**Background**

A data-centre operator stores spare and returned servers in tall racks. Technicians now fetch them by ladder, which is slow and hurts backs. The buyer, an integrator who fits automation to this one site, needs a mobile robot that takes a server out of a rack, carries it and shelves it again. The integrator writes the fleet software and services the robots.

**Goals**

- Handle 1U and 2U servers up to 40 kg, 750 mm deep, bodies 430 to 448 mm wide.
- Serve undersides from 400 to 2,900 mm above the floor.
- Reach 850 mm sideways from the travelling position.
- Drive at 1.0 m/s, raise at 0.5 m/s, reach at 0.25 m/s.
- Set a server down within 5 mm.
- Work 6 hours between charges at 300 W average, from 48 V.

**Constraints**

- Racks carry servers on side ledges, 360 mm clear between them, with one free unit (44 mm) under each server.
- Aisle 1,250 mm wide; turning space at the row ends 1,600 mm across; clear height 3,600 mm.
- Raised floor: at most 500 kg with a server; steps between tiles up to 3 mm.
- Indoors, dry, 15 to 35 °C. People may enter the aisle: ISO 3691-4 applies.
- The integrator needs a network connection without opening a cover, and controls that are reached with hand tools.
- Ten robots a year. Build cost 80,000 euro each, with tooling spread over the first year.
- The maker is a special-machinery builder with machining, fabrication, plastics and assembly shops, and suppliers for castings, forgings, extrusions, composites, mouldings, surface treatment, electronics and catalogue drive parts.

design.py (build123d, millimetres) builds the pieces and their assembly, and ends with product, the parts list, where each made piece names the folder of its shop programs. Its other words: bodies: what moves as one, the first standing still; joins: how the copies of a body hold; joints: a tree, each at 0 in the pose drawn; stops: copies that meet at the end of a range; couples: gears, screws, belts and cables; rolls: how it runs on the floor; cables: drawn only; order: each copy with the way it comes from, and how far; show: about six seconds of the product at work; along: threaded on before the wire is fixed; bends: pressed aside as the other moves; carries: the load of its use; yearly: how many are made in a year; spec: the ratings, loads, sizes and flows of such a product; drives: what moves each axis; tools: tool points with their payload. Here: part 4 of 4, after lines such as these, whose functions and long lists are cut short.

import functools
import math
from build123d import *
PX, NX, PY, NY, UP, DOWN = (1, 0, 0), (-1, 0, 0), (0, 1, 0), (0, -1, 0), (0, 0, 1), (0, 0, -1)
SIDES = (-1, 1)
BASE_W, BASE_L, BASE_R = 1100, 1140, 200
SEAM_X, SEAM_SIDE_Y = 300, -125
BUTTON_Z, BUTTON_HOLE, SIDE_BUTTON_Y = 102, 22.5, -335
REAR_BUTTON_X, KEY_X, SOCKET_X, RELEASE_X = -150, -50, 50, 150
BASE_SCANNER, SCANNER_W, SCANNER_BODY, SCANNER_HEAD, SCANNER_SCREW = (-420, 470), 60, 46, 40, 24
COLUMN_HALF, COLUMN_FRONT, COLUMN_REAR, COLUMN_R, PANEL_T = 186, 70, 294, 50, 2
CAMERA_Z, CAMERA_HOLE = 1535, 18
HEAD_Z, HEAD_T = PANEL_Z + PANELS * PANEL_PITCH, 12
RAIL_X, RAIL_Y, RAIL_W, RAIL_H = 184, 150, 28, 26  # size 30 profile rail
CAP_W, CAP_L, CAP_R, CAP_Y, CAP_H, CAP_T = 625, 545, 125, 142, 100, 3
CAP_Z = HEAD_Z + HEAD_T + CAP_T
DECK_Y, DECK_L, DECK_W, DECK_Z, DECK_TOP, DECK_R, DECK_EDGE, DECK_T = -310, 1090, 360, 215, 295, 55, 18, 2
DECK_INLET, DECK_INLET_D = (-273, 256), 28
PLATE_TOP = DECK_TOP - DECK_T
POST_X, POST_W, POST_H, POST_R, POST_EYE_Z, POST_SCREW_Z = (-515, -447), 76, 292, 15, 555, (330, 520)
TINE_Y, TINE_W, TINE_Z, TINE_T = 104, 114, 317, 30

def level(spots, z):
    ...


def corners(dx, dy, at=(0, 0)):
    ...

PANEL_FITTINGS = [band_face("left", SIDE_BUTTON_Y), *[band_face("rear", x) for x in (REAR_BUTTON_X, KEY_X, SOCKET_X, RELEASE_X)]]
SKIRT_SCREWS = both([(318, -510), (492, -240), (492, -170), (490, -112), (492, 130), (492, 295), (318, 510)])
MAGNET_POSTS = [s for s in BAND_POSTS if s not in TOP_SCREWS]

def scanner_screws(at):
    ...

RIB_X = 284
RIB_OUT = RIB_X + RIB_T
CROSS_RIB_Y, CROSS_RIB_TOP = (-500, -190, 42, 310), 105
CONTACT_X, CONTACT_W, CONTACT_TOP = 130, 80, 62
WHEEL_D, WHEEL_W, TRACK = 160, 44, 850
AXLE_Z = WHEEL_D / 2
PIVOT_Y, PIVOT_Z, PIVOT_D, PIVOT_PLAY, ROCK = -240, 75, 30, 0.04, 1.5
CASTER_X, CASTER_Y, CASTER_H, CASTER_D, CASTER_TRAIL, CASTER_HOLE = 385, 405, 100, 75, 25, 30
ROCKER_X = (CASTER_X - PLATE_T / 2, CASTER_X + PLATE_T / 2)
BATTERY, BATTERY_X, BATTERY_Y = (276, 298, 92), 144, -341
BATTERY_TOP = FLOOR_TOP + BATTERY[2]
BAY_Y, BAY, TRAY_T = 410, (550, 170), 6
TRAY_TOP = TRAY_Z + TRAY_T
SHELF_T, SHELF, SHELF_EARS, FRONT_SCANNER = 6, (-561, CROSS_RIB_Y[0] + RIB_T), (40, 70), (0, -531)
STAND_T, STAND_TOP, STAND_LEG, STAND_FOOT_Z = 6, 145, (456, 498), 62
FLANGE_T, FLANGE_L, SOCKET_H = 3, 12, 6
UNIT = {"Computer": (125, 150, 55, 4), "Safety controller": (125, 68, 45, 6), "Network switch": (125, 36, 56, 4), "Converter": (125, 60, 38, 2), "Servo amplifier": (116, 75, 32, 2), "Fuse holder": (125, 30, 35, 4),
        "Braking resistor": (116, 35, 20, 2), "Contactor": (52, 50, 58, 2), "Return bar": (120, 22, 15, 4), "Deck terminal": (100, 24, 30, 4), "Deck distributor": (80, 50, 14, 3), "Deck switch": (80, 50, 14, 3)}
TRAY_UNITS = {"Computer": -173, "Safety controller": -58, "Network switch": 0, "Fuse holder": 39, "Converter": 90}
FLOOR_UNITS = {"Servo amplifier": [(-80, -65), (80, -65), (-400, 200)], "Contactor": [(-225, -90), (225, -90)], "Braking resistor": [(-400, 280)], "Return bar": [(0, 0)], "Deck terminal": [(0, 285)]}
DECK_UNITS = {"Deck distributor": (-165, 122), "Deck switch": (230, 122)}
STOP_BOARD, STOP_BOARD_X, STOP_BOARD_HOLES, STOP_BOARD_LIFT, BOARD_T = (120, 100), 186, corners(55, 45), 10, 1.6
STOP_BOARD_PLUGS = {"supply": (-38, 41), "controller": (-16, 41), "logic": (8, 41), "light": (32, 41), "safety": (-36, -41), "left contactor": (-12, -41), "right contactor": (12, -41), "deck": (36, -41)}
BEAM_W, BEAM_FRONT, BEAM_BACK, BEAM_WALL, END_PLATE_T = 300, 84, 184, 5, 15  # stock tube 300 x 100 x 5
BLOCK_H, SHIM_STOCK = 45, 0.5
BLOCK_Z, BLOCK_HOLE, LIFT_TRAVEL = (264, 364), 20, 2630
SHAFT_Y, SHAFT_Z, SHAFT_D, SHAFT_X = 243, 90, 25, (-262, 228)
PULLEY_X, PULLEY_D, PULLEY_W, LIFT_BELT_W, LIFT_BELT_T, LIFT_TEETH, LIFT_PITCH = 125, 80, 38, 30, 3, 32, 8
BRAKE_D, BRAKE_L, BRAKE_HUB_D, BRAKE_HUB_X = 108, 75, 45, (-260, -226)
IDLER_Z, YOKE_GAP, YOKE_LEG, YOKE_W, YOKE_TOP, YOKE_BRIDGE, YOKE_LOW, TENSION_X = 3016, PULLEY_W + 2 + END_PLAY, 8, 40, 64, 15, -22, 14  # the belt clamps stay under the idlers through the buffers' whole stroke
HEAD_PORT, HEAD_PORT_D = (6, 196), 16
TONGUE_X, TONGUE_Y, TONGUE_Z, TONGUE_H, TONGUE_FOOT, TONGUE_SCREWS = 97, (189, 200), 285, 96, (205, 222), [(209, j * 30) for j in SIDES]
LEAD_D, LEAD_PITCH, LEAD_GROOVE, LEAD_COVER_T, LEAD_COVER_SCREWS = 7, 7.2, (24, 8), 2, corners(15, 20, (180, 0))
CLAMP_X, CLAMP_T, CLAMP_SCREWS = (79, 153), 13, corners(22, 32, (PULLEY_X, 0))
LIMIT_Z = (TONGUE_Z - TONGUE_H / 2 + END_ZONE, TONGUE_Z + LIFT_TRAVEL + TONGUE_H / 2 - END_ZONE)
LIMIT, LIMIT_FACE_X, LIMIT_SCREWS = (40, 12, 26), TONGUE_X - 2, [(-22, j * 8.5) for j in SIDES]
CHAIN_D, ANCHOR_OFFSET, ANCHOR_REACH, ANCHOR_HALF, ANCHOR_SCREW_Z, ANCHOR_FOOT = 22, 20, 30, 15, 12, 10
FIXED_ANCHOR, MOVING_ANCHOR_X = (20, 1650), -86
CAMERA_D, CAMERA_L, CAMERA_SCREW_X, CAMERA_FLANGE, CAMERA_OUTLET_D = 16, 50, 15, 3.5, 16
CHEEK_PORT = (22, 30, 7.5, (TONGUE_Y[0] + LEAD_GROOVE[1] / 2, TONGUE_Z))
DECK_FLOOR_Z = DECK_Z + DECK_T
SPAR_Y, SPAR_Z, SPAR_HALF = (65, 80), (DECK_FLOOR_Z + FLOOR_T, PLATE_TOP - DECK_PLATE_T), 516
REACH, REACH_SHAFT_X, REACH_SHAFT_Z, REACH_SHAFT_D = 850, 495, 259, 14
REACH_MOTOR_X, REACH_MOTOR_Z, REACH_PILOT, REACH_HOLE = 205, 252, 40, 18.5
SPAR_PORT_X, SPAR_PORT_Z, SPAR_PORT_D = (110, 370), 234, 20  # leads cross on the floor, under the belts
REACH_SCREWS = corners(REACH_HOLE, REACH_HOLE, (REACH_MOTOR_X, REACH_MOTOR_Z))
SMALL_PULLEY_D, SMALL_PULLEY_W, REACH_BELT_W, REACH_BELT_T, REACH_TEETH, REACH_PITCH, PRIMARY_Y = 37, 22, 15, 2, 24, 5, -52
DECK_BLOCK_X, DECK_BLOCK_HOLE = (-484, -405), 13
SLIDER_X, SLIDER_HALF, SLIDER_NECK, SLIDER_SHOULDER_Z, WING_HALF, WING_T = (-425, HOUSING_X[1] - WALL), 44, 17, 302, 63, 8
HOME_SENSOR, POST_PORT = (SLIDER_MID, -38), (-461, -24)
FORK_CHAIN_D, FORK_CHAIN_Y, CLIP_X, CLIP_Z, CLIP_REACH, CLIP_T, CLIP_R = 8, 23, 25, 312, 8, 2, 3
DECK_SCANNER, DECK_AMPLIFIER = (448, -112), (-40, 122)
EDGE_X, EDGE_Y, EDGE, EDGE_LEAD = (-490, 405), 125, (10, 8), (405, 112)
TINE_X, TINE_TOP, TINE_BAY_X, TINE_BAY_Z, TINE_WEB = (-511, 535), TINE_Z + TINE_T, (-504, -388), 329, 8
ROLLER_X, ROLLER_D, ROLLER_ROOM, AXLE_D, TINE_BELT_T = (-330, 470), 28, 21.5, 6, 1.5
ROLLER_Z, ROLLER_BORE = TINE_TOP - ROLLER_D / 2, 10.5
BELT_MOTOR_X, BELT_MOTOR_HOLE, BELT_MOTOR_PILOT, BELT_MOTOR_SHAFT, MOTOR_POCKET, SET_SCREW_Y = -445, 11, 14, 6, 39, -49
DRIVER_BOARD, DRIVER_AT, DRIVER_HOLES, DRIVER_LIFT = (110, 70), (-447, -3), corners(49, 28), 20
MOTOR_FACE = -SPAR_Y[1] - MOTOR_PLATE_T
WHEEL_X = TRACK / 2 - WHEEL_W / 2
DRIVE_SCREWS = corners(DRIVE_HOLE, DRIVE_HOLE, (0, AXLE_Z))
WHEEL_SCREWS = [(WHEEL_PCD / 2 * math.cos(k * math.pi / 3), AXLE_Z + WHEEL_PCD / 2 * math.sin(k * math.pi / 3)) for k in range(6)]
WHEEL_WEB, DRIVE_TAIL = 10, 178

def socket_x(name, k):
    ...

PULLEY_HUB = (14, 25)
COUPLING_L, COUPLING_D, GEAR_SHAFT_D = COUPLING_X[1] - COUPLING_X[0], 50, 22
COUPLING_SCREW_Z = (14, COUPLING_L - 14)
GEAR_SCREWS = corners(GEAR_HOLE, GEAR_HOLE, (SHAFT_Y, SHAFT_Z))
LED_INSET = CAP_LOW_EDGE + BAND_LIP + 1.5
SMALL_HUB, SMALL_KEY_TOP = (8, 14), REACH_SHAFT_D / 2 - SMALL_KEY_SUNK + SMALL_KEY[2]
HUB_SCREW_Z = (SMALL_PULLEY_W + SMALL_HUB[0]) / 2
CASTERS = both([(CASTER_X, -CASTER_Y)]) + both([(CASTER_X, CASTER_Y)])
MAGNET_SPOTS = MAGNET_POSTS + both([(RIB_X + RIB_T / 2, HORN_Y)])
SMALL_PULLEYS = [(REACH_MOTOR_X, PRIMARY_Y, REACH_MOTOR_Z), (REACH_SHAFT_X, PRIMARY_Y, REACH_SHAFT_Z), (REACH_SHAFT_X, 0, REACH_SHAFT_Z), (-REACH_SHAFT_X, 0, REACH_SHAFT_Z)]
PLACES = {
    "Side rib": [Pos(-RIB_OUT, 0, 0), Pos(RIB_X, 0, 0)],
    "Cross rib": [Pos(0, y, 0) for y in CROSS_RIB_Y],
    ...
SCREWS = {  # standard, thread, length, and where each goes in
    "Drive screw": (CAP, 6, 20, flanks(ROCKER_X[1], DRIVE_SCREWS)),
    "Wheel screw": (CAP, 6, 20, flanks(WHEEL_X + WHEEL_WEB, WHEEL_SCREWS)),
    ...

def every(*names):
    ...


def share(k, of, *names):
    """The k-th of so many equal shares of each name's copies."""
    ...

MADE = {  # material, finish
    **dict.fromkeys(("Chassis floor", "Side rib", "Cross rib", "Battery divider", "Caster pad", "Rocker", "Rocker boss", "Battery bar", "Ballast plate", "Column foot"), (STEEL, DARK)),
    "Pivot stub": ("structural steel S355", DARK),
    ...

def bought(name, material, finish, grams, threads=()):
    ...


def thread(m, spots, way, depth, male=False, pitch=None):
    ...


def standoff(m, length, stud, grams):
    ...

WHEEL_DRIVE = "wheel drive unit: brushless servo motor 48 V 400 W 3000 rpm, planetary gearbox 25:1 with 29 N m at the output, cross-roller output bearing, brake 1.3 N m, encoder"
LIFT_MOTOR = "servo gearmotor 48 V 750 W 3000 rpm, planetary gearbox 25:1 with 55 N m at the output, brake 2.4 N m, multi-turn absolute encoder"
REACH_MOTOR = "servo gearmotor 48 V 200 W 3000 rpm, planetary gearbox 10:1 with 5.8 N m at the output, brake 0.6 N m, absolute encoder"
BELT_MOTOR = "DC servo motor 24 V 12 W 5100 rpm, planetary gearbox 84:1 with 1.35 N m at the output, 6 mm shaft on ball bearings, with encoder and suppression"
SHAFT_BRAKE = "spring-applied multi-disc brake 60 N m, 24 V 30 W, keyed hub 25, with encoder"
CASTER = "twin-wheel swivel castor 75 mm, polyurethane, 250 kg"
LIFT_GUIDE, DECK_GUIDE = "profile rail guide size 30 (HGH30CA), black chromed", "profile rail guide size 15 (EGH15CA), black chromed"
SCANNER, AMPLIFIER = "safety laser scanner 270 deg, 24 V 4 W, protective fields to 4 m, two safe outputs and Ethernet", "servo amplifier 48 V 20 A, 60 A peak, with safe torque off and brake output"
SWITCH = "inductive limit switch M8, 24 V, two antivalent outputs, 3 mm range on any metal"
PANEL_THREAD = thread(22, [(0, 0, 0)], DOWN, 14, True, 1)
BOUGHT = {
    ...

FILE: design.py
    "Shaft brake case": bought(SHAFT_BRAKE, "steel", "#30343a paint", 3900, thread(6, [(-RIB_X, *s) for s in GEAR_SCREWS], PX, 15)), "Shaft brake hub": bought(SHAFT_BRAKE, "steel", "steel", 290),
    "Wheel drive case": bought(WHEEL_DRIVE, "aluminium", "aluminium", 3300, thread(6, [(ROCKER_X[0], *s) for s in DRIVE_SCREWS], NX, 10)),
    "Wheel drive output": bought(WHEEL_DRIVE, "steel", "steel", 450, thread(6, [(WHEEL_X, *s) for s in WHEEL_SCREWS], NX, 13)),
    "Drive wheel": bought("drive wheel 160 x 44, polyurethane tyre on a steel hub", "steel", "#8a4a32 plastic", 2400),
    "Caster plate": bought(CASTER, "steel", "zinc steel", 450, thread(8, level(corners(CASTER_HOLE, CASTER_HOLE), CASTER_H), DOWN, 8)),
    "Caster fork": bought(CASTER, "steel", "zinc steel", 380), "Caster wheels": bought(CASTER, "steel", "#8a4a32 plastic", 620),
    "Battery pack": bought("lithium iron phosphate battery 48 V 21 Ah, with management board, protection and thermistor", "aluminium", "#2f5d8a paint", 14000),
    "Computer": bought("fanless computer 24 V 45 W with CAN, inertial sensor and wireless link", "aluminium", "dark grey paint", 1400),
    "Safety controller": bought("safety controller 24 V 5 W: 24 safe inputs, 4 safe outputs of 2 A, speed monitor, CAN and Ethernet", "PC", "yellow plastic", 350),
    "Network switch": bought("network switch 24 V 4 W, 8 ports, with power for cameras", "aluminium", "grey paint", 300),
    "Deck switch": bought("miniature network switch 24 V 2 W, 4 ports, with power for cameras", "aluminium", "grey paint", 90),
    "Deck distributor": bought("plug-in terminal module 58 V 15 A, 24 poles", "PA6", "grey plastic", 70),
    "Converter": bought("DC-DC converter 48 V to 24 V 15 A, with remote on", "aluminium", "aluminium", 480),
    "Servo amplifier": bought(AMPLIFIER, "aluminium", "#30343a paint", 450), "Reach amplifier": bought(AMPLIFIER, "aluminium", "#30343a paint", 450),
    "Contactor": bought("DC contactor 48 V 150 A, coil 24 V 6 W, with precharge and mirror contact", "PBT-GF30", "black plastic", 400),
    "Fuse holder": bought("fuse block 58 V with lockable isolator: main 60 A, converter 10 A, charging 25 A behind its relay", "PBT-GF30", "#b3261e plastic", 260),
    "Return bar": bought("covered busbar 100 A", "PBT-GF30", "black plastic", 130), "Deck terminal": bought("terminal block for cores to 10 mm2, with fuse 58 V 10 A", "PA6", "grey plastic", 110),
    "Braking resistor": bought("braking resistor 5 ohm 100 W", "aluminium", "aluminium", 200),
    "Charging contact": bought("charging contact 60 V 30 A in an insulating block", "PA6", "black plastic", 140),
    "Emergency stop button": bought("emergency stop button 22 mm, two contacts, lit 24 V", "PC", "#e0301e plastic", 45, PANEL_THREAD),
    "Key switch": bought("key switch 22 mm 24 V: off, on, and reset with spring return", "PC", "black plastic", 40, PANEL_THREAD), "Network socket": bought("RJ45 panel socket 22 mm with cap", "PC", "black plastic", 25, PANEL_THREAD),
    "Brake release button": bought("push button 22 mm 24 V, two contacts", "PC", "black plastic", 30, PANEL_THREAD),
    "Panel nut": bought("ring nut M22 x 1", "PA6", "black plastic", 1.5, thread(22, [(0, 0, 0)], UP, 5, pitch=1)),
    **dict.fromkeys(("Base scanner", "Front scanner"), bought(SCANNER, "PC", "black plastic", 250, thread(3, level(scanner_screws((0, 0)), 0), UP, 8))),
    "Deck scanner": bought(SCANNER, "PC", "black plastic", 250, thread(3, level(scanner_screws((0, 0)), SCANNER_BODY), DOWN, 8)),
    "Band post": standoff(5, 100, 10, 42), "Top post": standoff(5, 8, 10, 4), "Cap post": standoff(5, 100, 10, 42), "Stop board standoff": standoff(3, 10, 5, 2), "Driver standoff": standoff(3, 20, 5, 4),
    "Lift rail": bought(LIFT_GUIDE, "bearing steel 100Cr6", "blackened steel", 13000),
    "Lift block": bought(LIFT_GUIDE, "bearing steel 100Cr6", "blackened steel", 880, thread(8, level(corners(BLOCK_HOLE, BLOCK_HOLE), BLOCK_H), DOWN, 12)),
    "Deck rail": bought(DECK_GUIDE, "bearing steel 100Cr6", "blackened steel", 1250),
    "Deck block": bought(DECK_GUIDE, "bearing steel 100Cr6", "blackened steel", 150, thread(4, level(corners(DECK_BLOCK_HOLE, DECK_BLOCK_HOLE), TINE_Z - PLATE_TOP), DOWN, 7.5)),
    "Lift motor case": bought(LIFT_MOTOR, "aluminium", "#30343a paint", 5600, thread(6, [(RIB_OUT, *s) for s in GEAR_SCREWS], PX, 15)),
    "Lift motor output": bought(LIFT_MOTOR, "steel", "steel", 310),
    "Coupling": bought("jaw coupling 50 x 70, bores 25 and 22, keyed, 120 N m", "steel", "steel", 720, thread(6, [(COUPLING_D / 2, 0, z) for z in COUPLING_SCREW_Z], NX, 9)),
    "Shaft key": bought("parallel key DIN 6885 A 8 x 7 x 28", "steel C45", "steel", 11), "Reach key": bought("parallel key DIN 6885 A 5 x 5 x 25", "steel C45", "steel", 5),
    "Lift pulley": bought("timing pulley 32-8M-30, bore 25, keyed", "steel", "steel", 1400, thread(6, [(PULLEY_HUB[1], 0, -PULLEY_W / 2 - PULLEY_HUB[0] / 2)], NX, 9)),
    "Idler pulley": bought("idler pulley 32-8M-30 for two bearings 6004", "aluminium", "aluminium", 380),
    "Idler shim": bought("shim ring DIN 988 20 x 26 x 1", "steel", "steel", 2), "Roller shim": bought("shim ring 6 x 8 x 1", "steel", "steel", 0.2),
    "Lift belt": bought("open-ended toothed belt 8M, 30 wide, 6104 long, steel cord", "rubber", "black rubber", 1150),
    "Limit switch": bought("inductive safety limit switch 40 x 26 x 12, 24 V, two safe outputs, 4 mm range on any metal", "PBT-GF30", "yellow plastic", 30),
    "Home switch": bought(SWITCH, "stainless steel 303", "steel", 12, thread(8, [(0, 0, 0)], DOWN, 24, True, 1)),
    "Column camera": bought("flanged barrel camera 16 mm with a fixed lead, 24 V 1.5 W", "aluminium", "black paint", 40),
    "Post camera": bought("marker camera with lens, 24 V 3 W", "aluminium", "black paint", 90),
    "LED strip": bought("blue LED strip in a silicone sleeve 8 x 16, 24 V 18 W", "silicone", "#5ab4ff plastic", 220),
    "Reach motor case": bought(REACH_MOTOR, "aluminium", "#30343a paint", 2100, thread(5, [(x, MOTOR_FACE, z) for x, z in REACH_SCREWS], NY, 13)),
    "Reach motor output": bought(REACH_MOTOR, "steel", "steel", 75),
    "Reach pulley": bought("timing pulley 24-5M-15, bore 14, keyed", "aluminium", "aluminium", 65, thread(4, [(SMALL_HUB[1], 0, HUB_SCREW_Z)], NX, 4.7)),
    "Tail pulley": bought("idler pulley 24-5M-15 for two bearings 6001", "aluminium", "aluminium", 32),
    "Primary belt": bought("toothed belt 700-5M-15", "rubber", "black rubber", 42), "Reach belt": bought("toothed belt 2100-5M-15, steel cord", "rubber", "black rubber", 130),
    "Reach buffer": bought("urethane buffer 20 x 30 x 8", "rubber", "black rubber", 6),
    "Belt motor case": bought(BELT_MOTOR, "steel", "steel", 190, thread(3, [(i * BELT_MOTOR_HOLE, 0, 0) for i in SIDES], DOWN, 6.5)),
    "Belt motor output": bought(BELT_MOTOR, "steel", "steel", 6),
    "Motor pulley": bought("timing pulley 14-5M-9 with flanges, D-bore 6", "aluminium", "aluminium", 10),
    "Roller belt": bought("toothed belt 300-5M-9", "rubber", "black rubber", 10), "Tine belt": bought("flat conveyor belt 1680 x 78 x 1.5, polyurethane on low-friction fabric, with spiral lacing", "rubber", "#1b1c20 rubber", 230),
    **{f"{name} bearing {part}": {"bought": f"BEARING {size}"} for name, size in (("Shaft", "6205"), ("Idler", "6004"), ("Reach", "6001"), ("Roller", "686")) for part in ("inner", "outer")},
    **{name: {"bought": f"{standard} M{m}x{length}"} for name, (standard, m, length, _) in SCREWS.items()},
}

HANDS, TINES = ("left", "right"), ("front", "rear")
CASTER_NAMES = [f"{end} {hand} caster" for end in TINES for hand in HANDS]
HOODS = {-1: ["Hood front-1", "Hood front left-1", "Hood front right-1"], 1: ["Hood rear-1", "Hood rear left-1", "Hood rear right-1"]}


def roller(k, end):
    """What turns with the tail (0) or nose (1) roller of a tine."""
    return share(k, 2, ("Tail roller", "Nose roller")[end]) + share(2 * k + end, 4, "Roller bearing outer")


BODIES = {
    "base": [],
    **{f"{hand} rocker": share(k, 2, "Rocker", "Rocker boss", "Rocker bush", "Wheel drive case", "Drive screw") + share(k, 4, "Caster pad", "Caster plate", "Caster screw") for k, hand in enumerate(HANDS)},
    **{f"{hand} wheel": share(k, 2, "Wheel drive output", "Drive wheel", "Wheel screw") for k, hand in enumerate(HANDS)},
    **{name: share(k, 4, "Caster fork") for k, name in enumerate(CASTER_NAMES)},
    **{f"{name} wheels": share(k, 4, "Caster wheels") for k, name in enumerate(CASTER_NAMES)},
    "lift shaft": every("Lift shaft", "Shaft key", "Lift pulley", "Shaft bearing inner", "Coupling", "Hub screw", "Coupling screw", "Lift motor output", "Shaft brake hub"),
    **{f"{hand} idler": share(k, 2, "Idler pulley", "Idler bearing outer") for k, hand in enumerate(HANDS)},
    "carriage": ["Chain anchor-2", *share(1, 2, "Anchor screw"), *HOODS[-1], *HOODS[1], *every(
        "Lift block", "Block shim", "Carriage cheek", "Carriage tie", "Belt tongue", "Switch tongue", "Lead cover", "Lead cover screw", "Lift belt clamp", "Cheek screw", "Tie screw", "Rear tie screw", "Lift clamp screw", "Hood screw", "Arm screw", "Arm tip screw", "Deck plate", "Deck floor", "Deck spar front", "Deck spar rear", "Deck side rear",
        "Deck side front", "Deck side nose", "Deck corner", "Deck corner mirrored", "Pod", "Post", "Post bracket", "Post camera", "Reach motor case", "Motor plate", "Tail axle", "Tail spacer", "Primary belt", "Reach belt", "Deck rail", "Reach buffer",
        "Home switch", "Switch nut", "Deck grommet", "Glide pad", "Deck scanner", "Safety edge", "Reach amplifier", *DECK_UNITS, "Plate screw", "Floor screw", "Deck rail screw", "Reach motor screw", "Amplifier screw", "Deck scanner screw", "Deck cover screw", "Glide screw",
        "Bracket screw", "Camera screw", "Post screw", "Motor plate screw", "Plate washer", "Draw screw", "Amplifier washer"), *share(0, 2, "Reach bearing outer", "Cable clip", "Clip screw"), *share(1, 2, "Reach bearing inner")],
    "reach motor": ["Reach motor output-1", "Reach pulley-1", "Pulley screw-1"],
    "nose shaft": ["Reach pulley-2", "Reach pulley-3", "Pulley screw-2", "Pulley screw-3", *every("Reach shaft", "Reach key"), *share(0, 2, "Reach bearing inner")],
    "tail idler": ["Tail pulley-1", *share(1, 2, "Reach bearing outer")],
    "fork": every("Deck block", "Tine front", "Tine rear", "Slider", "Reach belt clamp", "Fork housing", "Roller axle", "Nose axle", "Roller bearing inner", "Roller shim", "Tip plate", "Belt motor mount", "Mount screw", "Belt motor case", "Roller belt", "Tine belt", "Driver standoff",
                  "Belt driver board", "Tine screw", "Wing screw", "Reach clamp screw", "Axle screw", "Belt motor screw", "Take-up screw", "Driver screw", "Fork housing screw") + share(1, 2, "Cable clip", "Clip screw"),
    **{f"{tine} belt": share(k, 2, "Belt motor output", "Motor pulley") for k, tine in enumerate(TINES)},
    **{f"{tine} {name} roller": roller(k, end) for k, tine in enumerate(TINES) for end, name in enumerate(("tail", "nose"))},
}


def joined(how, ones, others):
    """Joins each of ones to its share of others."""
    return [[one, others[k * len(others) // len(ones)], how] for k, one in enumerate(ones)]


def panel_over(x, y):
    if abs(x) < SEAM_X:
        return "Top front-1" if y < RAIL_Y else "Top rear-1"
    return f"Top {'front' if y < SEAM_SIDE_Y else 'rear'} {HANDS[x > 0]}-1"


MAGNETS = every("Cover magnet")
SKIRT_NUTS = {end: [nut for nut, (_, y) in zip(every("Skirt nut"), SKIRT_SCREWS) if TINES[y > SEAM_SIDE_Y] == end] for end in TINES}
JOINS = [  # welds are fillets: MAG on steel, MIG on aluminium
    *joined("weld", every("Side rib", "Cross rib"), ["Chassis floor-1"]), *joined("weld", every("Cross rib")[:2], ["Battery divider-1"]),
    *[[a, b, "weld"] for a in every("Cross rib") for b in every("Side rib")],
    *joined("weld", every("Pivot lug"), ["Chassis floor-1"]), *joined("weld", every("Pivot stub"), every("Side rib")), *joined("weld", every("Pivot stub"), every("Pivot lug")), ["Scanner shelf-1", "Cross rib-1", "weld"],
    *joined("weld", every("Beam end plate", "Rail bar left", "Rail bar right"), ["Column beam-1"]),
    *joined("weld", every("Caster pad"), every("Rocker", "Side rib")), *joined("weld", every("Rocker boss"), every("Rocker")),
    *joined("press", every("Rocker bush"), every("Rocker boss")),
    *joined("glue", every("Rocker buffer"), ["Chassis floor-1"]), *joined("glue", every("Cover rest"), every("Side rib")), *joined("glue", every("Reach buffer"), ["Deck plate-1"]),
    *joined("glue", MAGNETS, [panel_over(*s) for s in MAGNET_SPOTS]), *joined("magnet", MAGNETS, every("Band screw")[:len(MAGNET_POSTS)] + every("Side rib")),
    *[[nut, f"Skirt {end}-1", "glue"] for end, nuts in SKIRT_NUTS.items() for nut in nuts], *joined("glue", every("Tip plate"), every("Tine front", "Tine rear")), ["Safety edge-1", "Deck floor-1", "glue"],
    *joined("glue", every("Roller bearing inner"), ["Roller axle-1", "Nose axle-1", "Roller axle-2", "Nose axle-2"]),  # retaining compound of low strength
    *joined("glue", every("Battery pad"), ["Battery bar-1"]), *joined("glue", every("Side pad"), every("Battery pack")), ["LED strip-1", "Cap tray-1", "glue"],
    *[[side, panel, "glue"] for panel, *sides in HOODS.values() for side in sides],
    *joined("press", every("Shaft bearing inner"), ["Lift shaft-1"]), *joined("press", every("Shaft bearing outer"), every("Bearing housing")),
    *joined("press", every("Idler bearing outer"), every("Idler pulley")),
    *joined("press", share(0, 2, "Reach bearing inner"), ["Reach shaft-1"]), *joined("press", every("Reach bearing outer"), every("Deck spar front", "Deck spar rear", "Tail pulley", "Tail pulley")),
    *joined("press", every("Roller bearing outer"), ["Tail roller-1", "Nose roller-1", "Tail roller-2", "Nose roller-2"]),
    *joined("glue", every("Motor pulley"), every("Belt motor output")),  # retaining compound; the flat carries the torque
]


def hinge(name, on, at, axis, **more):
    return {"name": name, "type": "hinge", "on": on, "moves": name, "at": list(at), "axis": list(axis), **more}


JOINTS = [
    *[hinge(f"{hand} rocker", "base", (i * CASTER_X, PIVOT_Y, PIVOT_Z), PX, range=[-ROCK, ROCK], holds_by="load") for i, hand in zip(SIDES, HANDS)],
    *[hinge(f"{hand} wheel", f"{hand} rocker", (i * TRACK / 2, 0, AXLE_Z), PX) for i, hand in zip(SIDES, HANDS)],
    *[hinge(name, f"{HANDS[x > 0]} rocker" if y < 0 else "base", (x, y, CASTER_H - 12), UP) for name, (x, y) in zip(CASTER_NAMES, CASTERS)],
    *[hinge(f"{name} wheels", name, (x, y + CASTER_TRAIL, CASTER_D / 2), PX) for name, (x, y) in zip(CASTER_NAMES, CASTERS)],
    {"name": "lift", "type": "slide", "on": "base", "moves": "carriage", "at": [0, RAIL_Y, sum(BLOCK_Z) / 2], "axis": list(UP), "range": [0, LIFT_TRAVEL]},
    hinge("lift shaft", "base", (0, SHAFT_Y, SHAFT_Z), PX),
    *[hinge(f"{hand} idler", "base", (i * PULLEY_X, SHAFT_Y, IDLER_Z), PX) for i, hand in zip(SIDES, HANDS)],
    {"name": "reach", "type": "slide", "on": "carriage", "moves": "fork", "at": [BELT_MOTOR_X, DECK_Y, TINE_Z - 12], "axis": list(PX), "range": [0, REACH]},
    *[hinge(name, "carriage", (x, DECK_Y + y, z), PY) for name, (x, y, z) in zip(("reach motor", "nose shaft", "tail idler"), (SMALL_PULLEYS[0], *SMALL_PULLEYS[2:]))],
    *[hinge(f"{tine} {name}", "fork", (x, DECK_Y + j * TINE_Y, ROLLER_Z), PY) for j, tine in zip(SIDES, TINES) for name, x in (("belt", BELT_MOTOR_X), ("tail roller", ROLLER_X[0]), ("nose roller", ROLLER_X[1]))],
]


def belted(follows, drive, between, belt, **more):
    return {"follows": follows, "drive": drive, "between": between, "belt": belt, **more}


COUPLES = [
    belted("lift shaft", "lift", ["Lift pulley-1", "Belt tongue-1"], "Lift belt-1", ratio=-360 / (LIFT_TEETH * LIFT_PITCH)),
    *[belted(f"{hand} idler", "lift shaft", share(k, 2, "Idler pulley", "Lift pulley"), f"Lift belt-{k + 1}") for k, hand in enumerate(HANDS)],
    belted("nose shaft", "reach", ["Reach pulley-3", "Reach belt clamp-1"], "Reach belt-1", ratio=360 / (REACH_TEETH * REACH_PITCH)),
    belted("tail idler", "nose shaft", ["Tail pulley-1", "Reach pulley-3"], "Reach belt-1"),
    belted("reach motor", "nose shaft", ["Reach pulley-1", "Reach pulley-2"], "Primary belt-1"),
    *[belted(f"{tine} tail roller", f"{tine} belt", share(k, 2, "Tail roller", "Motor pulley"), f"Roller belt-{k + 1}") for k, tine in enumerate(TINES)],
    *[belted(f"{tine} nose roller", f"{tine} tail roller", share(k, 2, "Nose roller", "Tail roller"), f"Tine belt-{k + 1}") for k, tine in enumerate(TINES)],
]


def lead(d, body, *points, finish="black rubber"):
    """A cable through corner points, bent at a little over three diameters; a name among the points passes it to that body."""
    spots = []
    for p in points:
        if isinstance(p, str):
            body = p
        else:
            spots.append((body, Vector(p)))
    ways = [(b - a).normalized() for (_, a), (_, b) in zip(spots, spots[1:])]
    through = [(*spots[0], ways[0])]
    for (body, p), before, after in zip(spots[1:], ways, ways[1:]):
        back = 3.1 * d * math.tan(math.radians(before.get_angle(after)) / 2)
        through += [(body, p - before * back, before), (body, p + after * back, after)] if back > 0.5 else [(body, p, after)]
    through.append((*spots[-1], ways[-1]))
    return {"d": d, "finish": finish, "through": [[b, [round(v, 1) for v in p], [round(v, 3) for v in w]] for b, p, w in through]}


def socket(name, k, aside=0, copy=0):
    """The top of a unit's k-th socket."""
    return tuple((PLACES[name][copy] * Pos(socket_x(name, k), aside, UNIT[name][2] + SOCKET_H)).position)


def amplifier(copy, k, aside=0):
    return socket("Servo amplifier", k, aside, copy)


def rising(start, z):
    return [start, (*start[:2], z)]


def falling(end, z):
    return rising(end, z)[::-1]


def hop(d, start, end, z, *between, finish="black rubber"):
    """A cable that rises from one socket, runs at height z and drops into another."""
    return lead(d, "base", *rising(start, z), *level(between, z), *falling(end, z), finish=finish)


def aft(d, points, end, x, y, z, finish="black rubber"):
    """A cable that passes the column in the lane at x, crosses behind it at y, and drops into a socket."""
    return lead(d, "base", *points, (x, 35, z), (x, y, z), (end[0], y, z), *falling(end, z), finish=finish)


def up_the_column(d, start, z, lane, *points, finish="black rubber"):
    """A cable from the rear bay, over the lift shaft and up the beam's back."""
    return lead(d, "base", *rising(start, z), (lane[0], 240, z), (*lane, z), *points, finish=finish)


def to_the_band(k, start, z, y):
    """A cable from a socket to the back of a fitting in the rear band."""
    end = behind(k)
    return lead(4, "base", *rising(start, z), (end[0], y, z), (end[0], y + 17, end[2] - 2), end)


def behind(k, depth=38):
    at, way = PANEL_FITTINGS[k]
    return tuple(Vector(at) + Vector(way) * depth)


def in_deck(*points):
    return [p if isinstance(p, str) else (p[0], DECK_Y + p[1], p[2]) for p in points]


def deck_socket(name, k, aside=0):
    x, y, z = socket(name, k, aside)
    return x, y - DECK_Y, z


def pack(i, aside):
    return i * (BATTERY_X + aside), BATTERY_Y + 126, LEAD_Z


def over_the_pack(i):
    x, y = i * CONTACT_X, CROSS_RIB_Y[0] - 9.5
    return [(x, y, CONTACT_TOP), (x, y, 113), (x, -485, 141), (x, -120, 141)]


def between_the_packs(x):
    return [*rising((x, FRONT_SCANNER[1], CROSS_RIB_TOP), 121), (x, -200, 121), (x, -120, 143)]


def deck_lead(k, start, z, finish="black rubber"):
    """The fixed length of one of the deck's three leads, to the top of the drag chain."""
    lane, (x, y), top = (-22.5 + k * LEAD_PITCH, BEAM_BACK + LEAD_D / 2 + 0.3), CHAIN_FIXED, FIXED_ANCHOR[1] + 90 - k * LEAD_PITCH
    return up_the_column(LEAD_D, start, z, lane, (*lane, top), (x - k * LEAD_PITCH, y, top), (x - k * LEAD_PITCH, y, FIXED_ANCHOR[1] + 20), finish=finish)


def carriage_lead(k, y, end, high, finish="black rubber"):
    """Its length on the carriage: from the drag chain through the left tongue's groove, the cheek and the grommet."""
    (x, chain_y), side, inlet = CHAIN_MOVING, k * LEAD_PITCH, DECK_INLET[0]
    x, z = x - side, TONGUE_Z + side
    return lead(LEAD_D, "carriage", (x, chain_y, TONGUE_Z + 15), (x, chain_y, TONGUE_Z + 60), (x, LEAD_Y, TONGUE_Z + 60), (x, LEAD_Y, z), (inlet, LEAD_Y, z), (inlet, 140, z + 6), (inlet, 0, z + 6), (inlet, -70, DECK_INLET[1] + side),
                *in_deck((inlet, y, DECK_INLET[1] + side), (inlet + 50, y, high), *falling(end, high)), finish=finish)


POWER, SAFE, SWITCHED, FUSES, RETURN, DISTRIBUTOR = "orange rubber", "Safety controller", "Network switch", "Fuse holder", "Return bar", "Deck distributor"
BOARD_TOP = TRAY_TOP + STOP_BOARD_LIFT + BOARD_T
PLUG = {name: (STOP_BOARD_X + x, BAY_Y + y, BOARD_TOP) for name, (x, y) in STOP_BOARD_PLUGS.items()}
CHAIN_FIXED, CHAIN_MOVING = (FIXED_ANCHOR[0] + ANCHOR_OFFSET, BEAM_BACK + ANCHOR_REACH), (MOVING_ANCHOR_X + ANCHOR_OFFSET, TONGUE_Y[1] + CLAMP_T + ANCHOR_REACH)
AMP_IN, AMP_OUT, AMP_Y, AMP_Z = DECK_AMPLIFIER[0] - 37, DECK_AMPLIFIER[0] + 37, DECK_AMPLIFIER[1], DECK_INLET[1]
DRIVER_TOP = TINE_BAY_Z + DRIVER_LIFT + BOARD_T
LEAD_Z, LEAD_Y, FORK_CHAIN_Z = BATTERY_TOP - 15, CHEEK_PORT[3][0], (SPAR_Z[0] + 4.5, SPAR_Z[1] - 7)
PORT_X, NOSE_PORT_X, PORT_Z, LOW_Z = *SPAR_PORT_X, SPAR_PORT_Z - 4.5, SPAR_Z[0] + 2.5
LIGHT_LANE, LIMIT_LANE, CAMERA_LANE, LIMIT_TAIL = (7, 189), (11.5, 189), (0, 187), LIMIT_FACE_X - LIMIT[0]
# 48 V: two packs in parallel, on single cores of 10 mm2, plus orange and minus black. Plus goes to the isolator and fuses under the rear cover (main 60 A), and through two contactors in series
#   to the three amplifiers of the base and the deck terminal (40 A rated, 60 A peak in all). The deck terminal fuses the deck at 10 A, where the core gets thinner. The converter (10 A) and the
#   charging contacts (25 A, live only while the computer closes their relay) have fuses of their own. Every minus has a core of its own to the return bar.
# 24 V, 15 A: from the converter ahead of the contactors, which the key switch turns on. The stop board fuses it for safety controller (4 A), computer and switch (4 A), light band, deck (2 A each) and belts (3 A).
# Wheel motors with brakes and encoders: an amplifier each, by one hybrid lead. Lift motor, brake and encoder: the amplifier on the left wing, with the braking resistor.
#   One bus lead (CAN, safe torque off, 24 V) chains these amplifiers to the safety controller; a CAN lead goes on to both packs' management boards.
# Deck: three leads lie side by side in the drag chain: power (48 V, 24 V, belts' 24 V; 6 x 1 mm2), signals (CAN, safe torque off, scanner, edge, home switch; 12 x 0.25 mm2) and Ethernet. The first two end on the deck
#   distributor, the third on the deck switch. Reach motor, brake and encoder: the amplifier in the deck. Belt motors and encoders: a driver board each, on 24 V and CAN by the small drag chain.
# Scanners: 24 V and two safe outputs each on the safety controller (the deck's by the signal lead), and Ethernet to a switch. Cameras: Ethernet with power from a switch. Light band: the stop board. There is no fan.
# Stop chain: both stop buttons (two channels, pulsed apart), the three scanners, the safety edge, the limit switches, the fork's home switch and the encoder on the lift shaft are inputs of the safety controller. On a stop it lets the drives
#   ramp down (the wheels at 1 m/s2), then drops its safe outputs: safe torque off, the shaft brake, both contactor coils, and the two force-guided relays that feed the belt drivers. The brakes close by their springs.
#   It stays off until the key is turned to reset, and only if the mirror contacts of contactors and relays have closed their loop. It also closes the shaft brake whenever the lift stands or its two encoders differ.
#   While the fork is off its home switch, the controller stops the robot if a wheel turns or the lift moves by more than 30. A server goes in and out 20 above its ledges, as the fork sags.
#   Above the lower limit switch driving is blocked: the wheel brakes stay closed, and the controller stops the robot if a wheel turns. With the release button held, the wheel brakes open and it can be pushed. Long runs are tied down every 200.
CABLES = [
    *[aft(7, [pack(i, 8), (pack(i, 8)[0], -35, LEAD_Z)], socket(FUSES, 0, -7 * i), i * 200, 316, 150, POWER) for i in SIDES],

    *[lead(7, "base", pack(i, -8), (pack(i, -8)[0], -35, LEAD_Z), *falling(socket(RETURN, k, -5.5), LEAD_Z)) for k, i in zip((1, 2), SIDES)],
    aft(5, over_the_pack(1), socket(FUSES, 1, -7), 212, 328, 160, POWER), lead(5, "base", *over_the_pack(-1), *falling(socket(RETURN, 1, 5.5), 141)),
    *[hop(7, socket(RETURN, 3 * k, -5.5), amplifier(k, 1 - k, -8), 98) for k in (0, 1)],
    hop(7, socket(RETURN, 0, 5.5), amplifier(2, 1, -8), 135, (-222, 35), (-222, 101), (-355, 101)),
    aft(4, rising(socket(RETURN, 2, 5.5), 166), socket("Converter", 0, -6), 222, 336, 166),
    hop(7, socket(RETURN, 3, 5.5), socket("Deck terminal", 2), 124, (190, 35), (190, 318), (12.5, 335)),
    aft(7, rising(socket("Contactor", 0), 140), socket(FUSES, 1, 7), -262, 326, 159, POWER),
    hop(7, socket("Contactor", 1, -6), socket("Contactor", 0, -6, 1), 126, finish=POWER),
    hop(7, socket("Contactor", 1, -6, 1), amplifier(1, 1, 6), 138, finish=POWER),
    hop(7, amplifier(1, 0), amplifier(0, 1), 102, finish=POWER),
    hop(7, amplifier(0, 0, 6), amplifier(2, 1), 128, (-235, 25), (-235, 110), (-345, 110), finish=POWER),
    hop(7, socket("Contactor", 1, 6, 1), socket("Deck terminal", 3), 140, (268, 0), (268, 302), finish=POWER),
    *[lead(7, f"{hand} rocker", (i * (DRIVE_TAIL - 12), -14, AXLE_Z), (i * 125, -14, AXLE_Z), "base", (i * 125, -14, 126), *falling(amplifier(k, k, -6), 126), finish=POWER) for k, (i, hand) in enumerate(zip(SIDES, HANDS))],
    lead(10, "base", amplifier(2, 0, -5), (-429, 195, 153), (-350, 165, 153), (-310, 165, 135), (-240, 165, 135), (-240, 62, 115), (240, 62, 115), (240, 165, 135), (330, 165, 135), (390, 195, 97), (440, 195, 97), finish=POWER),
    hop(5, amplifier(2, 0, 6), socket("Braking resistor", 0), 100, finish=POWER),
    # bus leads
    aft(4, rising(amplifier(0, 1, 8), 156), socket(SAFE, 0, 7), -215, 300, 168),
    hop(4, amplifier(0, 1, -8), amplifier(1, 0, 9), 90), hop(4, amplifier(0, 0), amplifier(2, 1, 8), 143, (-210, 20), (-210, 119), (-335, 119)),
    *[lead(3, "base", pack(i, -15), (pack(i, -15)[0], -150, LEAD_Z), *falling(amplifier(k, k, -9), LEAD_Z - 10)) for k, i in enumerate(SIDES)],
    hop(4, socket("Computer", 0), socket(SAFE, 1, 7), 142), hop(4, socket(SAFE, 0), socket("Deck terminal", 1, 6), 132), hop(3, socket("Computer", 1), socket(FUSES, 2, 7), 160),
    # 24 V
    hop(4, socket(FUSES, 2, -7), socket("Converter", 0, 6), 130, finish=POWER), hop(5, socket("Converter", 1, -6), PLUG["supply"], 128),
    hop(4, PLUG["controller"], socket(SAFE, 4, -7), 150, (130, 432)), hop(5, PLUG["logic"], socket("Computer", 3), 147, (150, 470), (-120, 470)), hop(4, PLUG["logic"], socket(SWITCHED, 3, -7), 142),
    hop(4, PLUG["deck"], socket("Deck terminal", 0, 6), 118, (200, 322), (-37.5, 322)),
    lead(3, "base", *rising(socket("Converter", 1, 6), 126), (KEY_X + 40, 492, 126), (KEY_X + 5, 512, 104), behind(2)),
    # stop chain
    hop(4, PLUG["safety"], socket(SAFE, 1, -7), 154),
    *[aft(4, rising(socket("Contactor", 1 - k, 6, k), 146), PLUG[f"{hand} contactor"], i * 250, 341, 172 - 26 * k) for k, (i, hand) in enumerate(zip(SIDES, HANDS))],
    to_the_band(1, socket(SAFE, 5, 7), 134, 490), to_the_band(2, socket(SAFE, 5), 134, 492), to_the_band(4, socket(SAFE, 5, -7), 134, 490),
    lead(4, "base", *rising(socket(SAFE, 2, 7), 164), (-272, 330, 164), (-272, 135, 164), (-262, 110, 143), (-330, 110, 143), (-330, -40, 137), (-470, -150, 137), (-475, SIDE_BUTTON_Y, 100), behind(0)),
    hop(5, (23 - RIB_X, SHAFT_Y, SHAFT_Z + BRAKE_D / 2 + 4), socket(SAFE, 1), 175),
    aft(4, between_the_packs(-2.5), socket(SAFE, 2), -226, 308, 172), lead(4, "base", (BASE_SCANNER[0], BASE_SCANNER[1] - 5, STAND_TOP), (BASE_SCANNER[0], BASE_SCANNER[1] - 5, 128), (-335, 425, 132), (-305, 405, 156), *falling(socket(SAFE, 3, 7), 156)),
    up_the_column(3, socket(SAFE, 0, -7), 144, (30, 189), (30, 189, LIMIT_Z[0]), (LIMIT_TAIL, 189, LIMIT_Z[0])),
    up_the_column(3, socket(SAFE, 2, -7), 164, LIMIT_LANE, (*LIMIT_LANE, LIMIT_Z[1]), (LIMIT_TAIL, 189, LIMIT_Z[1])),
    # network
    hop(4, socket("Computer", 2), socket(SWITCHED, 2, 7), 155), hop(4, socket(SAFE, 4, 7), socket(SWITCHED, 3, 7), 142), to_the_band(3, socket(SWITCHED, 3), 141, 486),
    aft(4, between_the_packs(2.5), socket(SWITCHED, 1, -7), 234, 308, 172), lead(4, "base", (*BASE_SCANNER, STAND_TOP), (*BASE_SCANNER, 128), (-335, 432, 132), (-305, 413, 156), (-100, 410, 168), *falling(socket(SWITCHED, 2), 164)),
    up_the_column(4, socket(SWITCHED, 1, 7), 171, CAMERA_LANE, (*CAMERA_LANE, CAMERA_Z - 55), (0, 200, CAMERA_Z - 25), (0, 200, CAMERA_Z), (0, COLUMN_FRONT + PANEL_T + 1 + CAMERA_L, CAMERA_Z)),
    up_the_column(4, PLUG["light"], 155, LIGHT_LANE, (*LIGHT_LANE, HEAD_Z - 80), (*HEAD_PORT, HEAD_Z - 30), (*HEAD_PORT, HEAD_Z + 40), (-200, 180, HEAD_Z + 50), (LED_INSET + 8 - CAP_W / 2, 180, CAP_Z + 10)),
    # to the deck
    deck_lead(-1, socket("Deck terminal", 0, -5), 130, POWER), deck_lead(0, socket("Deck terminal", 1, -5), 130), deck_lead(1, socket(SWITCHED, 0), 166),
    {"d": CHAIN_D, "finish": "black plastic", "through": [["base", [*CHAIN_FIXED, FIXED_ANCHOR[1] + 20], list(DOWN)], ["base", [*CHAIN_FIXED, FIXED_ANCHOR[1] - 60], list(DOWN)], ["carriage", [*CHAIN_FIXED, TONGUE_Z - 30], list(DOWN)],
                                                          ["carriage", [-13, 228.5, TONGUE_Z - 85], [-0.96, 0.26, 0]], ["carriage", [*CHAIN_MOVING, TONGUE_Z - 30], list(UP)], ["carriage", [*CHAIN_MOVING, TONGUE_Z + 15], list(UP)]]},
    carriage_lead(-1, 115, deck_socket(DISTRIBUTOR, 0, -7), 264, POWER), carriage_lead(0, 129, deck_socket(DISTRIBUTOR, 0, 7), 264), carriage_lead(1, 150, deck_socket("Deck switch", 0, 7), 276),
    # in the deck
    lead(6, "carriage", *in_deck(*rising(deck_socket(DISTRIBUTOR, 2), 263), (AMP_IN, AMP_Y, AMP_Z)), finish=POWER),
    lead(6, "carriage", *in_deck((AMP_OUT, AMP_Y + 7, AMP_Z), (45, AMP_Y + 7, AMP_Z), (PORT_X + 5, AMP_Y, PORT_Z), (PORT_X + 5, -145, PORT_Z), (REACH_MOTOR_X - 38, -145, REACH_MOTOR_Z)), finish=POWER),
    lead(3, "carriage", *in_deck(*rising(deck_socket(DISTRIBUTOR, 2, 7), 270), (40, AMP_Y - 6, 270), (PORT_X, 105, PORT_Z), (PORT_X, HOME_SENSOR[1], PORT_Z), (40, HOME_SENSOR[1], LOW_Z), *falling((*HOME_SENSOR, SLIDER_SHOULDER_Z - 31.5), LOW_Z))),
    lead(3, "carriage", *in_deck(*rising(deck_socket(DISTRIBUTOR, 1), 270), *falling(deck_socket("Deck switch", 1), 270))),
    lead(4, "carriage", *in_deck(*rising(deck_socket("Deck switch", 0, -7), 256), (PORT_X + 30, 100, 256), (PORT_X - 5, 100, PORT_Z + 6), (PORT_X - 5, 50, PORT_Z), (PORT_X - 5, POST_PORT[1], PORT_Z), (40, POST_PORT[1], LOW_Z), (*POST_PORT, LOW_Z), (*POST_PORT, POST_EYE_Z), (-478, -8, POST_EYE_Z))),
    *[lead(4, "carriage", *in_deck(*rising(start, z), (NOSE_PORT_X - 60, start[1], z), (NOSE_PORT_X + 4 * j, start[1], PORT_Z), (NOSE_PORT_X + 4 * j, DECK_SCANNER[1] + 8 * j, PORT_Z), (DECK_SCANNER[0] - SCANNER_W / 2, DECK_SCANNER[1] + 8 * j, 245)))
      for j, start, z in ((-1, deck_socket(DISTRIBUTOR, 1, 7), 265), (1, deck_socket("Deck switch", 2, -7), 256))],
    lead(3, "carriage", *in_deck(*rising((*EDGE_LEAD, DECK_FLOOR_Z), 276), *falling(deck_socket(DISTRIBUTOR, 1, -7), 276))),
    lead(4, "carriage", *in_deck(*rising(deck_socket(DISTRIBUTOR, 2, -7), 268), (50, 108, 268), (PORT_X + 1, 108, SPAR_PORT_Z + 5), (PORT_X + 1, FORK_CHAIN_Y, SPAR_PORT_Z + 5), (55, FORK_CHAIN_Y, SPAR_Z[0] + CLIP_R), (CLIP_X - 8, FORK_CHAIN_Y, SPAR_Z[0] + CLIP_R), (0, FORK_CHAIN_Y, FORK_CHAIN_Z[0]))),
    lead(FORK_CHAIN_D, "carriage", *in_deck((0, FORK_CHAIN_Y, FORK_CHAIN_Z[0]), "fork", *[(x, FORK_CHAIN_Y, z) for x, z in ((-472, FORK_CHAIN_Z[0]), (-472, FORK_CHAIN_Z[1]), (-444, FORK_CHAIN_Z[1]))]), finish="black plastic"),
    lead(4, "fork", *in_deck(*[(x, FORK_CHAIN_Y, z) for x, z in ((-444, FORK_CHAIN_Z[1]), (SLIDER_X[0] - CLIP_R, FORK_CHAIN_Z[1]), (SLIDER_X[0] - CLIP_R, CLIP_Z + 10), (-433, 354))], (-433, 52, 354), (-463, 54, 354), (-463, 70, 354))),
    lead(4, "fork", *in_deck((-431, 70, 354), (-428, 50, 355), (-428, -50, 355), (-431, -70, 354))),
    *[lead(2, "fork", *in_deck(*[(x, j * (TINE_Y + y), z) for x, y, z in ((BELT_MOTOR_X - 12, -29, ROLLER_Z), (-476, -29, ROLLER_Z), (-476, -39.5, 342), (-476, -39.5, 358), (-454, -39.5, 358), (DRIVER_AT[0], -35, DRIVER_TOP + 2))])) for j in SIDES],
]


def put(names, way=UP, travel=60, **more):
    return [{"put": [names] if isinstance(names, str) else list(names), "from": list(way), "travel": travel, **more}]


def each(names, way=UP, travel=60):
    return [step for name in names for step in put(name, way, travel)]


def first(name):
    return [{"put": [name]}]


def wound(*names):
    return [{"put": [name], "in_place": "wound"} for name in names]


def fasten(name, k=0, of=1, travel=0):
    """Drives that share of a set of screws, those that point the same way in one step."""
    _, _, length, spots = SCREWS[name]
    ways = {}
    for copy in share(k, of, name):
        ways.setdefault(spots[int(copy.rpartition("-")[2]) - 1][1], []).append(copy)
    return [step for way, names in ways.items() for step in put(names, [-v for v in way], travel or length + 2)]


def group(name, steps, way=UP, travel=60, **more):
    return [{"group": name, "steps": steps}, *put("@" + name, way, travel, **more)]


def bearing(name, k):
    return [f"{name} bearing inner-{k + 1}", f"{name} bearing outer-{k + 1}"]


def caster(k):
    return put(share(k, 4, "Caster plate", "Caster fork", "Caster wheels"), DOWN, 60) + fasten("Caster screw", k, 4)


def rocker_steps(k, i):
    out, inward, one = (i, 0, 0), (-i, 0, 0), lambda *names: share(k, 2, *names)
    return group(f"{HANDS[k]} rocker unit", [
        *first(*one("Rocker")), *put(one("Rocker boss"), inward), *put(f"Caster pad-{k + 1}", DOWN), *put(one("Rocker bush")[0], inward), *put(one("Rocker bush")[1], out),
        *put(one("Wheel drive case", "Wheel drive output"), inward), *fasten("Drive screw", k, 2), *put(one("Drive wheel"), out), *fasten("Wheel screw", k, 2), *caster(k)], out, 380)


def pack_steps(k):
    pads = [step for name, way in zip(share(k, 2, "Side pad"), (NX, PX, NY, PY)) for step in put(name, way)]
    return group(f"{HANDS[k]} battery unit", [*first(f"Battery pack-{k + 1}"), *pads], UP, 120)


def idler_steps(k):
    one = lambda *names: share(k, 2, *names)
    wheel = [*first(*one("Idler pulley")), *put(bearing("Idler", 2 * k), NX), *put(bearing("Idler", 2 * k + 1), PX), *put(one("Idler shim")[0], NX), *put(one("Idler shim")[1], PX)]
    return group(f"{HANDS[k]} idler unit", [*first(*one("Idler yoke")), *group(f"{HANDS[k]} idler wheel", wheel, DOWN, 80), *put(one("Idler axle"), PX), *fasten("Idler screw", k, 2)], PY, 120)


def tine_steps(k, j):
    out, inward, one = (0, j, 0), (0, -j, 0), lambda *names: share(k, 2, *names)
    tail = [*first(*one("Tail roller")), *put(bearing("Roller", 4 * k), inward), *put(bearing("Roller", 4 * k + 1), out), *put(one("Roller shim")[0], inward), *put(one("Roller shim")[1], out)]
    nose = [*first(*one("Nose roller")), *put(bearing("Roller", 4 * k + 2), inward), *put(bearing("Roller", 4 * k + 3), out), *put(one("Nose axle"), inward, TINE_W)]
    motor = [*first(*one("Belt motor mount")), *put(one("Belt motor case", "Belt motor output"), inward), *fasten("Belt motor screw", k, 2), *put(one("Motor pulley"), out)]
    return group(f"{TINES[k]} tine unit", [
        *first(f"Tine {TINES[k]}-1"), *group(f"{TINES[k]} tail roller unit", tail, DOWN, 40), *put(one("Roller axle"), inward, TINE_W + 5), *fasten("Axle screw", k, 2),
        *group(f"{TINES[k]} belt motor unit", motor, UP, 40), *fasten("Mount screw", k, 2, 30), *group(f"{TINES[k]} nose roller unit", nose, UP, 40), *fasten("Take-up screw", k, 2, 75), *put(one("Tip plate")),
        *wound(*one("Roller belt", "Tine belt"))], UP, 320)  # the tine belt is threaded round its bed and closed by its pin; the roller belt is slipped over the pulley before the axle goes in


def stop_steps(end):
    """The lower (0) or upper (1) stops of the lift."""
    return [*put(every("Stop block")[end::2], PY), *fasten("Stop screw", end, 4), *fasten("Stop screw", end + 2, 4), *put(every("Lift buffer")[end::2], (UP, DOWN)[end], 100)]


def top_steps(name, *path):
    panel = f"{name}-1"
    magnets = [m for m, s in zip(MAGNETS, MAGNET_SPOTS) if panel_over(*s) == panel]
    return group(name.lower() + " unit", [*first(panel), *put(magnets, DOWN)], path=list(path))


def skirt_steps(end, way):
    return group(f"{end} skirt unit", [*first(f"Skirt {end}-1"), *put(SKIRT_NUTS[end], DOWN)], way, 720)


def band_steps(end, way):
    fittings = zip(every("Emergency stop button", "Key switch", "Network socket", "Brake release button"), every("Panel nut"), PANEL_FITTINGS)
    steps = [step for name, nut, (at, inward) in fittings if TINES[at[1] > SEAM_SIDE_Y] == end for step in put(name, [-v for v in inward]) + put(nut, inward)]
    return group(f"{end} band unit", [*first(f"Band {end}-1"), *steps], way, 720)


def out_of_the_slot(names, i, back):
    return put(names, path=[[0, back, 0], [0, 0, 250], [i * 250, 0, 0]])


def past_the_coupling(k, j):
    """The gearhead's front (-1) or rear (1) screws come down beside it."""
    return [step for name in share(k, 2, "Gearhead screw")[::-1] for step in put(name, NX, path=[[-22, 0, 0], [0, 12 * j, 0], [0, 0, 160]])]


SHAFT_STEPS = [
    *first("Lift shaft-1"), *put(every("Shaft key")[:2]),
    *[step for k, i in enumerate(SIDES) for step in put(f"Lift pulley-{k + 1}", (i, 0, 0), 190) + put(bearing("Shaft", k), (i, 0, 0), 130) + put(f"Bearing housing-{k + 1}", (i, 0, 0), 130)],
    *fasten("Hub screw"), *put(every("Shaft key")[2:]), *put("Coupling-1", PX), *fasten("Coupling screw", 0, 2), *put(["Shaft brake case-1", "Shaft brake hub-1"], NX)]
COLUMN_STEPS = [
    *first("Column beam-1"), *put("Beam end plate-1", DOWN), *put("Beam end plate-2"), *put("Rail bar left-1", NX), *put("Rail bar right-1", PX), *put("Column foot-1", DOWN), *fasten("Beam screw"),
    *put("Lift rail-1", NX), *put("Lift rail-2", PX), *fasten("Lift rail screw"),
    *put(every("Limit switch", "Camera grommet"), PY), *fasten("Limit switch screw"), *put("Column camera-1", NY), *fasten("Column camera screw"), *stop_steps(0),
    *put("Chain anchor-1", PY), *fasten("Anchor screw", 0, 2), *put(every("Panel rib"), PY, 120), *fasten("Rib screw"),
    *each(every("Front panel", "Camera panel"), NY, 100), *fasten("Front panel screw")]
MOTOR_STEPS = [*first("Motor plate-1"), *put(["Reach motor case-1", "Reach motor output-1"], NY), *fasten("Reach motor screw"), *put("Reach pulley-1", PY), *fasten("Pulley screw", 0, 3)]
NOSE_STEPS = [*first("Reach shaft-1"), *put(every("Reach key")), *put("Reach pulley-3", PY, 110), *put("Reach pulley-2", NY, 60), *fasten("Pulley screw", 1, 3), *fasten("Pulley screw", 2, 3), *put(bearing("Reach", 0), NY), *put(bearing("Reach", 1), PY)]
TAIL_STEPS = [*first("Tail pulley-1"), *put(bearing("Reach", 2), NY), *put(bearing("Reach", 3), PY), *put("Tail axle-1", PY, 100), *put("Tail spacer-1", NY, 80), *put("Tail spacer-2", PY, 80)]
DECK_STEPS = [
    *first("Deck spar front-1"), *group("reach motor unit", MOTOR_STEPS, NY), *put(every("Plate washer"), NY, 200), *fasten("Motor plate screw"), *group("nose shaft unit", NOSE_STEPS, PY), *group("tail idler unit", TAIL_STEPS, PY),
    *wound("Primary belt-1", "Reach belt-1"),  # endless, and slipped over their pulleys while these are set slack
    *put("Deck spar rear-1", PY), *fasten("Draw screw"),
    *group("deck plate unit", [*first("Deck plate-1"), *put("Post bracket-1"), *fasten("Bracket screw")]), *fasten("Plate screw"), *put("Home switch-1"), *put("Switch nut-1"), *put(every("Reach buffer")), *put(every("Deck rail")), *fasten("Deck rail screw"),
    *put(["Deck block-2", "Deck block-4"], NX, 160), *put(["Deck block-1", "Deck block-3"], NX, 80), *put(every("Glide pad")), *fasten("Glide screw"),
    *tine_steps(0, -1), *tine_steps(1, 1), *fasten("Tine screw"), *group("slider unit", [*first("Slider-1"), *put("Cable clip-2", NX), *fasten("Clip screw", 1, 2)], UP, 90), *fasten("Wing screw"),
    *put("Reach belt clamp-1", DOWN, 60, path=[[0, 0, -12], [0, 40, 0], [0, 0, -60]]), *fasten("Reach clamp screw"),
    *put(every("Driver standoff")), *put(every("Belt driver board")), *fasten("Driver screw"), *put("Fork housing-1", UP, 80), *fasten("Fork housing screw"),
    *put("Post camera-1", PX), *fasten("Camera screw"), *put("Post-1", UP, 300), *fasten("Post screw"),
    *group("deck floor unit", [*first("Deck floor-1"), *put(every("Reach amplifier", "Deck scanner", *DECK_UNITS) + ["Cable clip-1"]), *put("Safety edge-1", DOWN), *put(every("Amplifier washer")), *fasten("Amplifier screw"), *fasten("Clip screw", 0, 2), *fasten("Deck scanner screw")], DOWN), *fasten("Floor screw"),
    *put("Deck side rear-1", PY), *put("Deck grommet-1", PY), *put(["Deck side front-1", "Deck side nose-1"], NY), *put("Pod-1", NY, 150),
    *each(["Deck corner-1", "Deck corner mirrored-1"], NX, 90), *each(["Deck corner-2", "Deck corner mirrored-2"], PX, 90), *fasten("Deck cover screw")]
CARRIAGE_STEPS = [
    *first("Carriage cheek-1"), *put(["Carriage tie-1", "Belt tongue-1", "Block shim-1"], PX, 100), *put("Lead cover-1", NY, 20), *fasten("Lead cover screw"), *put(share(0, 2, "Lift block"), PX, 100),
    *put(["Switch tongue-1", *share(1, 2, "Lift block")], PX, 100), *put("Block shim-2", PX), *put("Carriage cheek-2", PX),
    *fasten("Cheek screw"), *fasten("Tie screw"), *group("deck", DECK_STEPS, UP, 200), *fasten("Arm screw"), *fasten("Arm tip screw")]
ORDER = [
    *first("Chassis floor-1"), *put(every("Cross rib")), *put("Battery divider-1", UP, 80), *put("Side rib-1", NX), *put("Side rib-2", PX), *put("Caster pad-3", NX), *put("Caster pad-4", PX),
    *put(every("Pivot lug", "Scanner shelf"), UP, 90), *put("Pivot stub-1", NX, 150), *put("Pivot stub-2", PX, 150),
    *put(every("Rocker buffer", "Cover rest")), *rocker_steps(0, -1), *rocker_steps(1, 1), *put("End washer-1", NX), *put("End washer-2", PX), *fasten("Pivot screw"), *caster(2), *caster(3),
    *group("lift shaft unit", SHAFT_STEPS, UP, 200, path=[[6, 0, 0], [0, 0, 200]]), *fasten("Housing screw"), *fasten("Brake screw"),
    *put(["Lift motor case-1", "Lift motor output-1"], PX, 90), *past_the_coupling(0, -1), *past_the_coupling(1, 1), *fasten("Coupling screw", 1, 2),
    *put(every(*FLOOR_UNITS), UP, 150), *fasten("Unit screw"), *put(every("Charging contact", "Front scanner"), NY, 80), *fasten("Contact screw"), *fasten("Front scanner screw"),
    *group("base scanner unit", [*first("Scanner stand-1"), *put("Base scanner-1"), *fasten("Base scanner screw")], UP, 120), *fasten("Stand screw"),
    *each(every("Ballast plate", "Electronics tray"), UP, 150), *fasten("Ballast screw"), *put(every(*TRAY_UNITS, "Stop board standoff"), UP, 120), *fasten("Tray screw"), *put("Stop board-1", UP, 120), *fasten("Stop board screw"),
    *pack_steps(0), *pack_steps(1), *group("battery bar unit", [*first("Battery bar-1"), *put(every("Battery pad"), DOWN)]), *fasten("Bar screw"), *put(every("Band post"), UP, 120),
    *skirt_steps("front", NY), *skirt_steps("rear", PY), *fasten("Skirt screw"), *band_steps("front", NY), *band_steps("rear", PY), *fasten("Band screw"),
    *put(every("Post washer")), *put(every("Top post")),
    *group("column", COLUMN_STEPS, UP, 200), *fasten("Foot screw", travel=HEAD_Z),
    *top_steps("Top front", [0, 0, 15], [0, -750, 0]), *[step for end in TINES for hand in HANDS for step in top_steps(f"Top {end} {hand}", [0, 0, 150])],
    *group("carriage unit", CARRIAGE_STEPS, UP, HEAD_Z), *stop_steps(1),
    *put("Head plate-1"), *fasten("Head screw"), *idler_steps(0), *idler_steps(1), *put(every("Lock nut"), PY, 100), *fasten("Tension screw"), *wound(*every("Lift belt")),  # threaded round both pulleys
    *[step for k, i in enumerate(SIDES) for step in out_of_the_slot(f"Lift belt clamp-{k + 1}", i, 6)], *fasten("Lift clamp screw", travel=400), *out_of_the_slot("Chain anchor-2", -1, 2), *fasten("Anchor screw", 1, 2, 400),
    *put(every("Brush strip"), PY, 200), *each(every("Rear panel"), PY, 200), *fasten("Rear panel screw"), *put("Top rear-1", path=[[0, 0, 13], [0, 500, 0]]), *fasten("Top screw"), *put("Carriage tie-2", PY), *fasten("Rear tie screw"),
    *put("Cap tray-1"), *put(every("Cap post", "LED strip")), *put("Light band-1", UP, 120), *put("Cap lid-1"), *fasten("Lid screw"),
    *[step for end, (panel, left, right) in HOODS.items() for step in group(panel[:-2].lower() + " unit", [*first(panel), *put(left, NX), *put(right, PX)], UP, 200)], *fasten("Hood screw"),
]

product = {
    "name": "Server-handling mobile lift robot",
    "yearly": 10,
    "pieces": {**{name: {"folder": name.lower().replace(" ", "_"), "material": material, "finish": finish} for name, (material, finish) in MADE.items()}, **BOUGHT},
    "bodies": BODIES,
    "joins": JOINS,
    "joints": JOINTS,
    "stops": [
        {"joint": "lift", "at": 0, "between": ["Belt tongue-1", "Lift buffer-1"]}, {"joint": "lift", "at": LIFT_TRAVEL, "between": ["Belt tongue-1", "Lift buffer-2"]},
        {"joint": "reach", "at": 0, "between": ["Slider-1", "Reach buffer-1"]}, {"joint": "reach", "at": REACH, "between": ["Slider-1", "Reach buffer-2"]},
        *[{"joint": f"{hand} rocker", "at": at, "between": [f"Rocker-{k + 1}", buffer]} for k, hand in enumerate(HANDS) for at, buffer in zip((ROCK, -ROCK), share(k, 2, "Rocker buffer"))]],
    "couples": COUPLES,
    "bends": [*map(list, zip(every("Brush strip"), every("Belt tongue", "Switch tongue"))), ["Brush strip-1", "Lead cover-1"]],
    "drives": [
        *[{"joint": f"{hand} wheel", "by": share(k, 2, "Wheel drive case", "Wheel drive output"), "rated": 28, "peak": 84, "speed": 720, "brake": True} for k, hand in enumerate(HANDS)],
        {"joint": "lift", "by": ["Lift motor case-1", "Lift motor output-1"], "rated": 1300, "peak": 2600, "speed": 500, "brake": True},
        {"joint": "reach", "by": ["Reach motor case-1", "Reach motor output-1"], "rated": 250, "peak": 500, "speed": 250, "brake": True},
        *[{"joint": f"{tine} belt", "by": share(k, 2, "Belt motor case", "Belt motor output"), "rated": 1.35, "peak": 2, "speed": 360, "brake": False} for k, tine in enumerate(TINES)]],
    "tools": [{"on": "Tine rear-1", "at": [sum(ROLLER_X) / 2, DECK_Y + TINE_Y - TINE_W / 2, TINE_TOP], "payload_kg": 40}],
    "carries": [{"on": ["Tine front-1", "Tine rear-1"], "newtons": 400}],
    "rolls": {"along": list(NY), "wheels": [*[[f"{hand} wheel", f"Drive wheel-{k + 1}"] for k, hand in enumerate(HANDS)], *[[f"{name} wheels", f"Caster wheels-{k + 1}"] for k, name in enumerate(CASTER_NAMES)]]},
    "cables": CABLES,
    "order": ORDER,
    "show": [
        {"move": {"roll": 600}, "light": True, "seconds": 1.2}, {"move": {"lift": 2200}, "seconds": 1.8}, {"move": {"reach": REACH}, "seconds": 1},
        {"move": {"lift": 2226, "front belt": -840, "rear belt": -840}, "seconds": 0.8}, {"move": {"reach": 0}, "seconds": 1}, {"move": {"lift": 0}, "seconds": 1.6}],
    "spec": {"size": [BASE_W, BASE_L, 3200], "grams": 370000, "volts": 48, "watts": 300, "run_hours": 6},
}
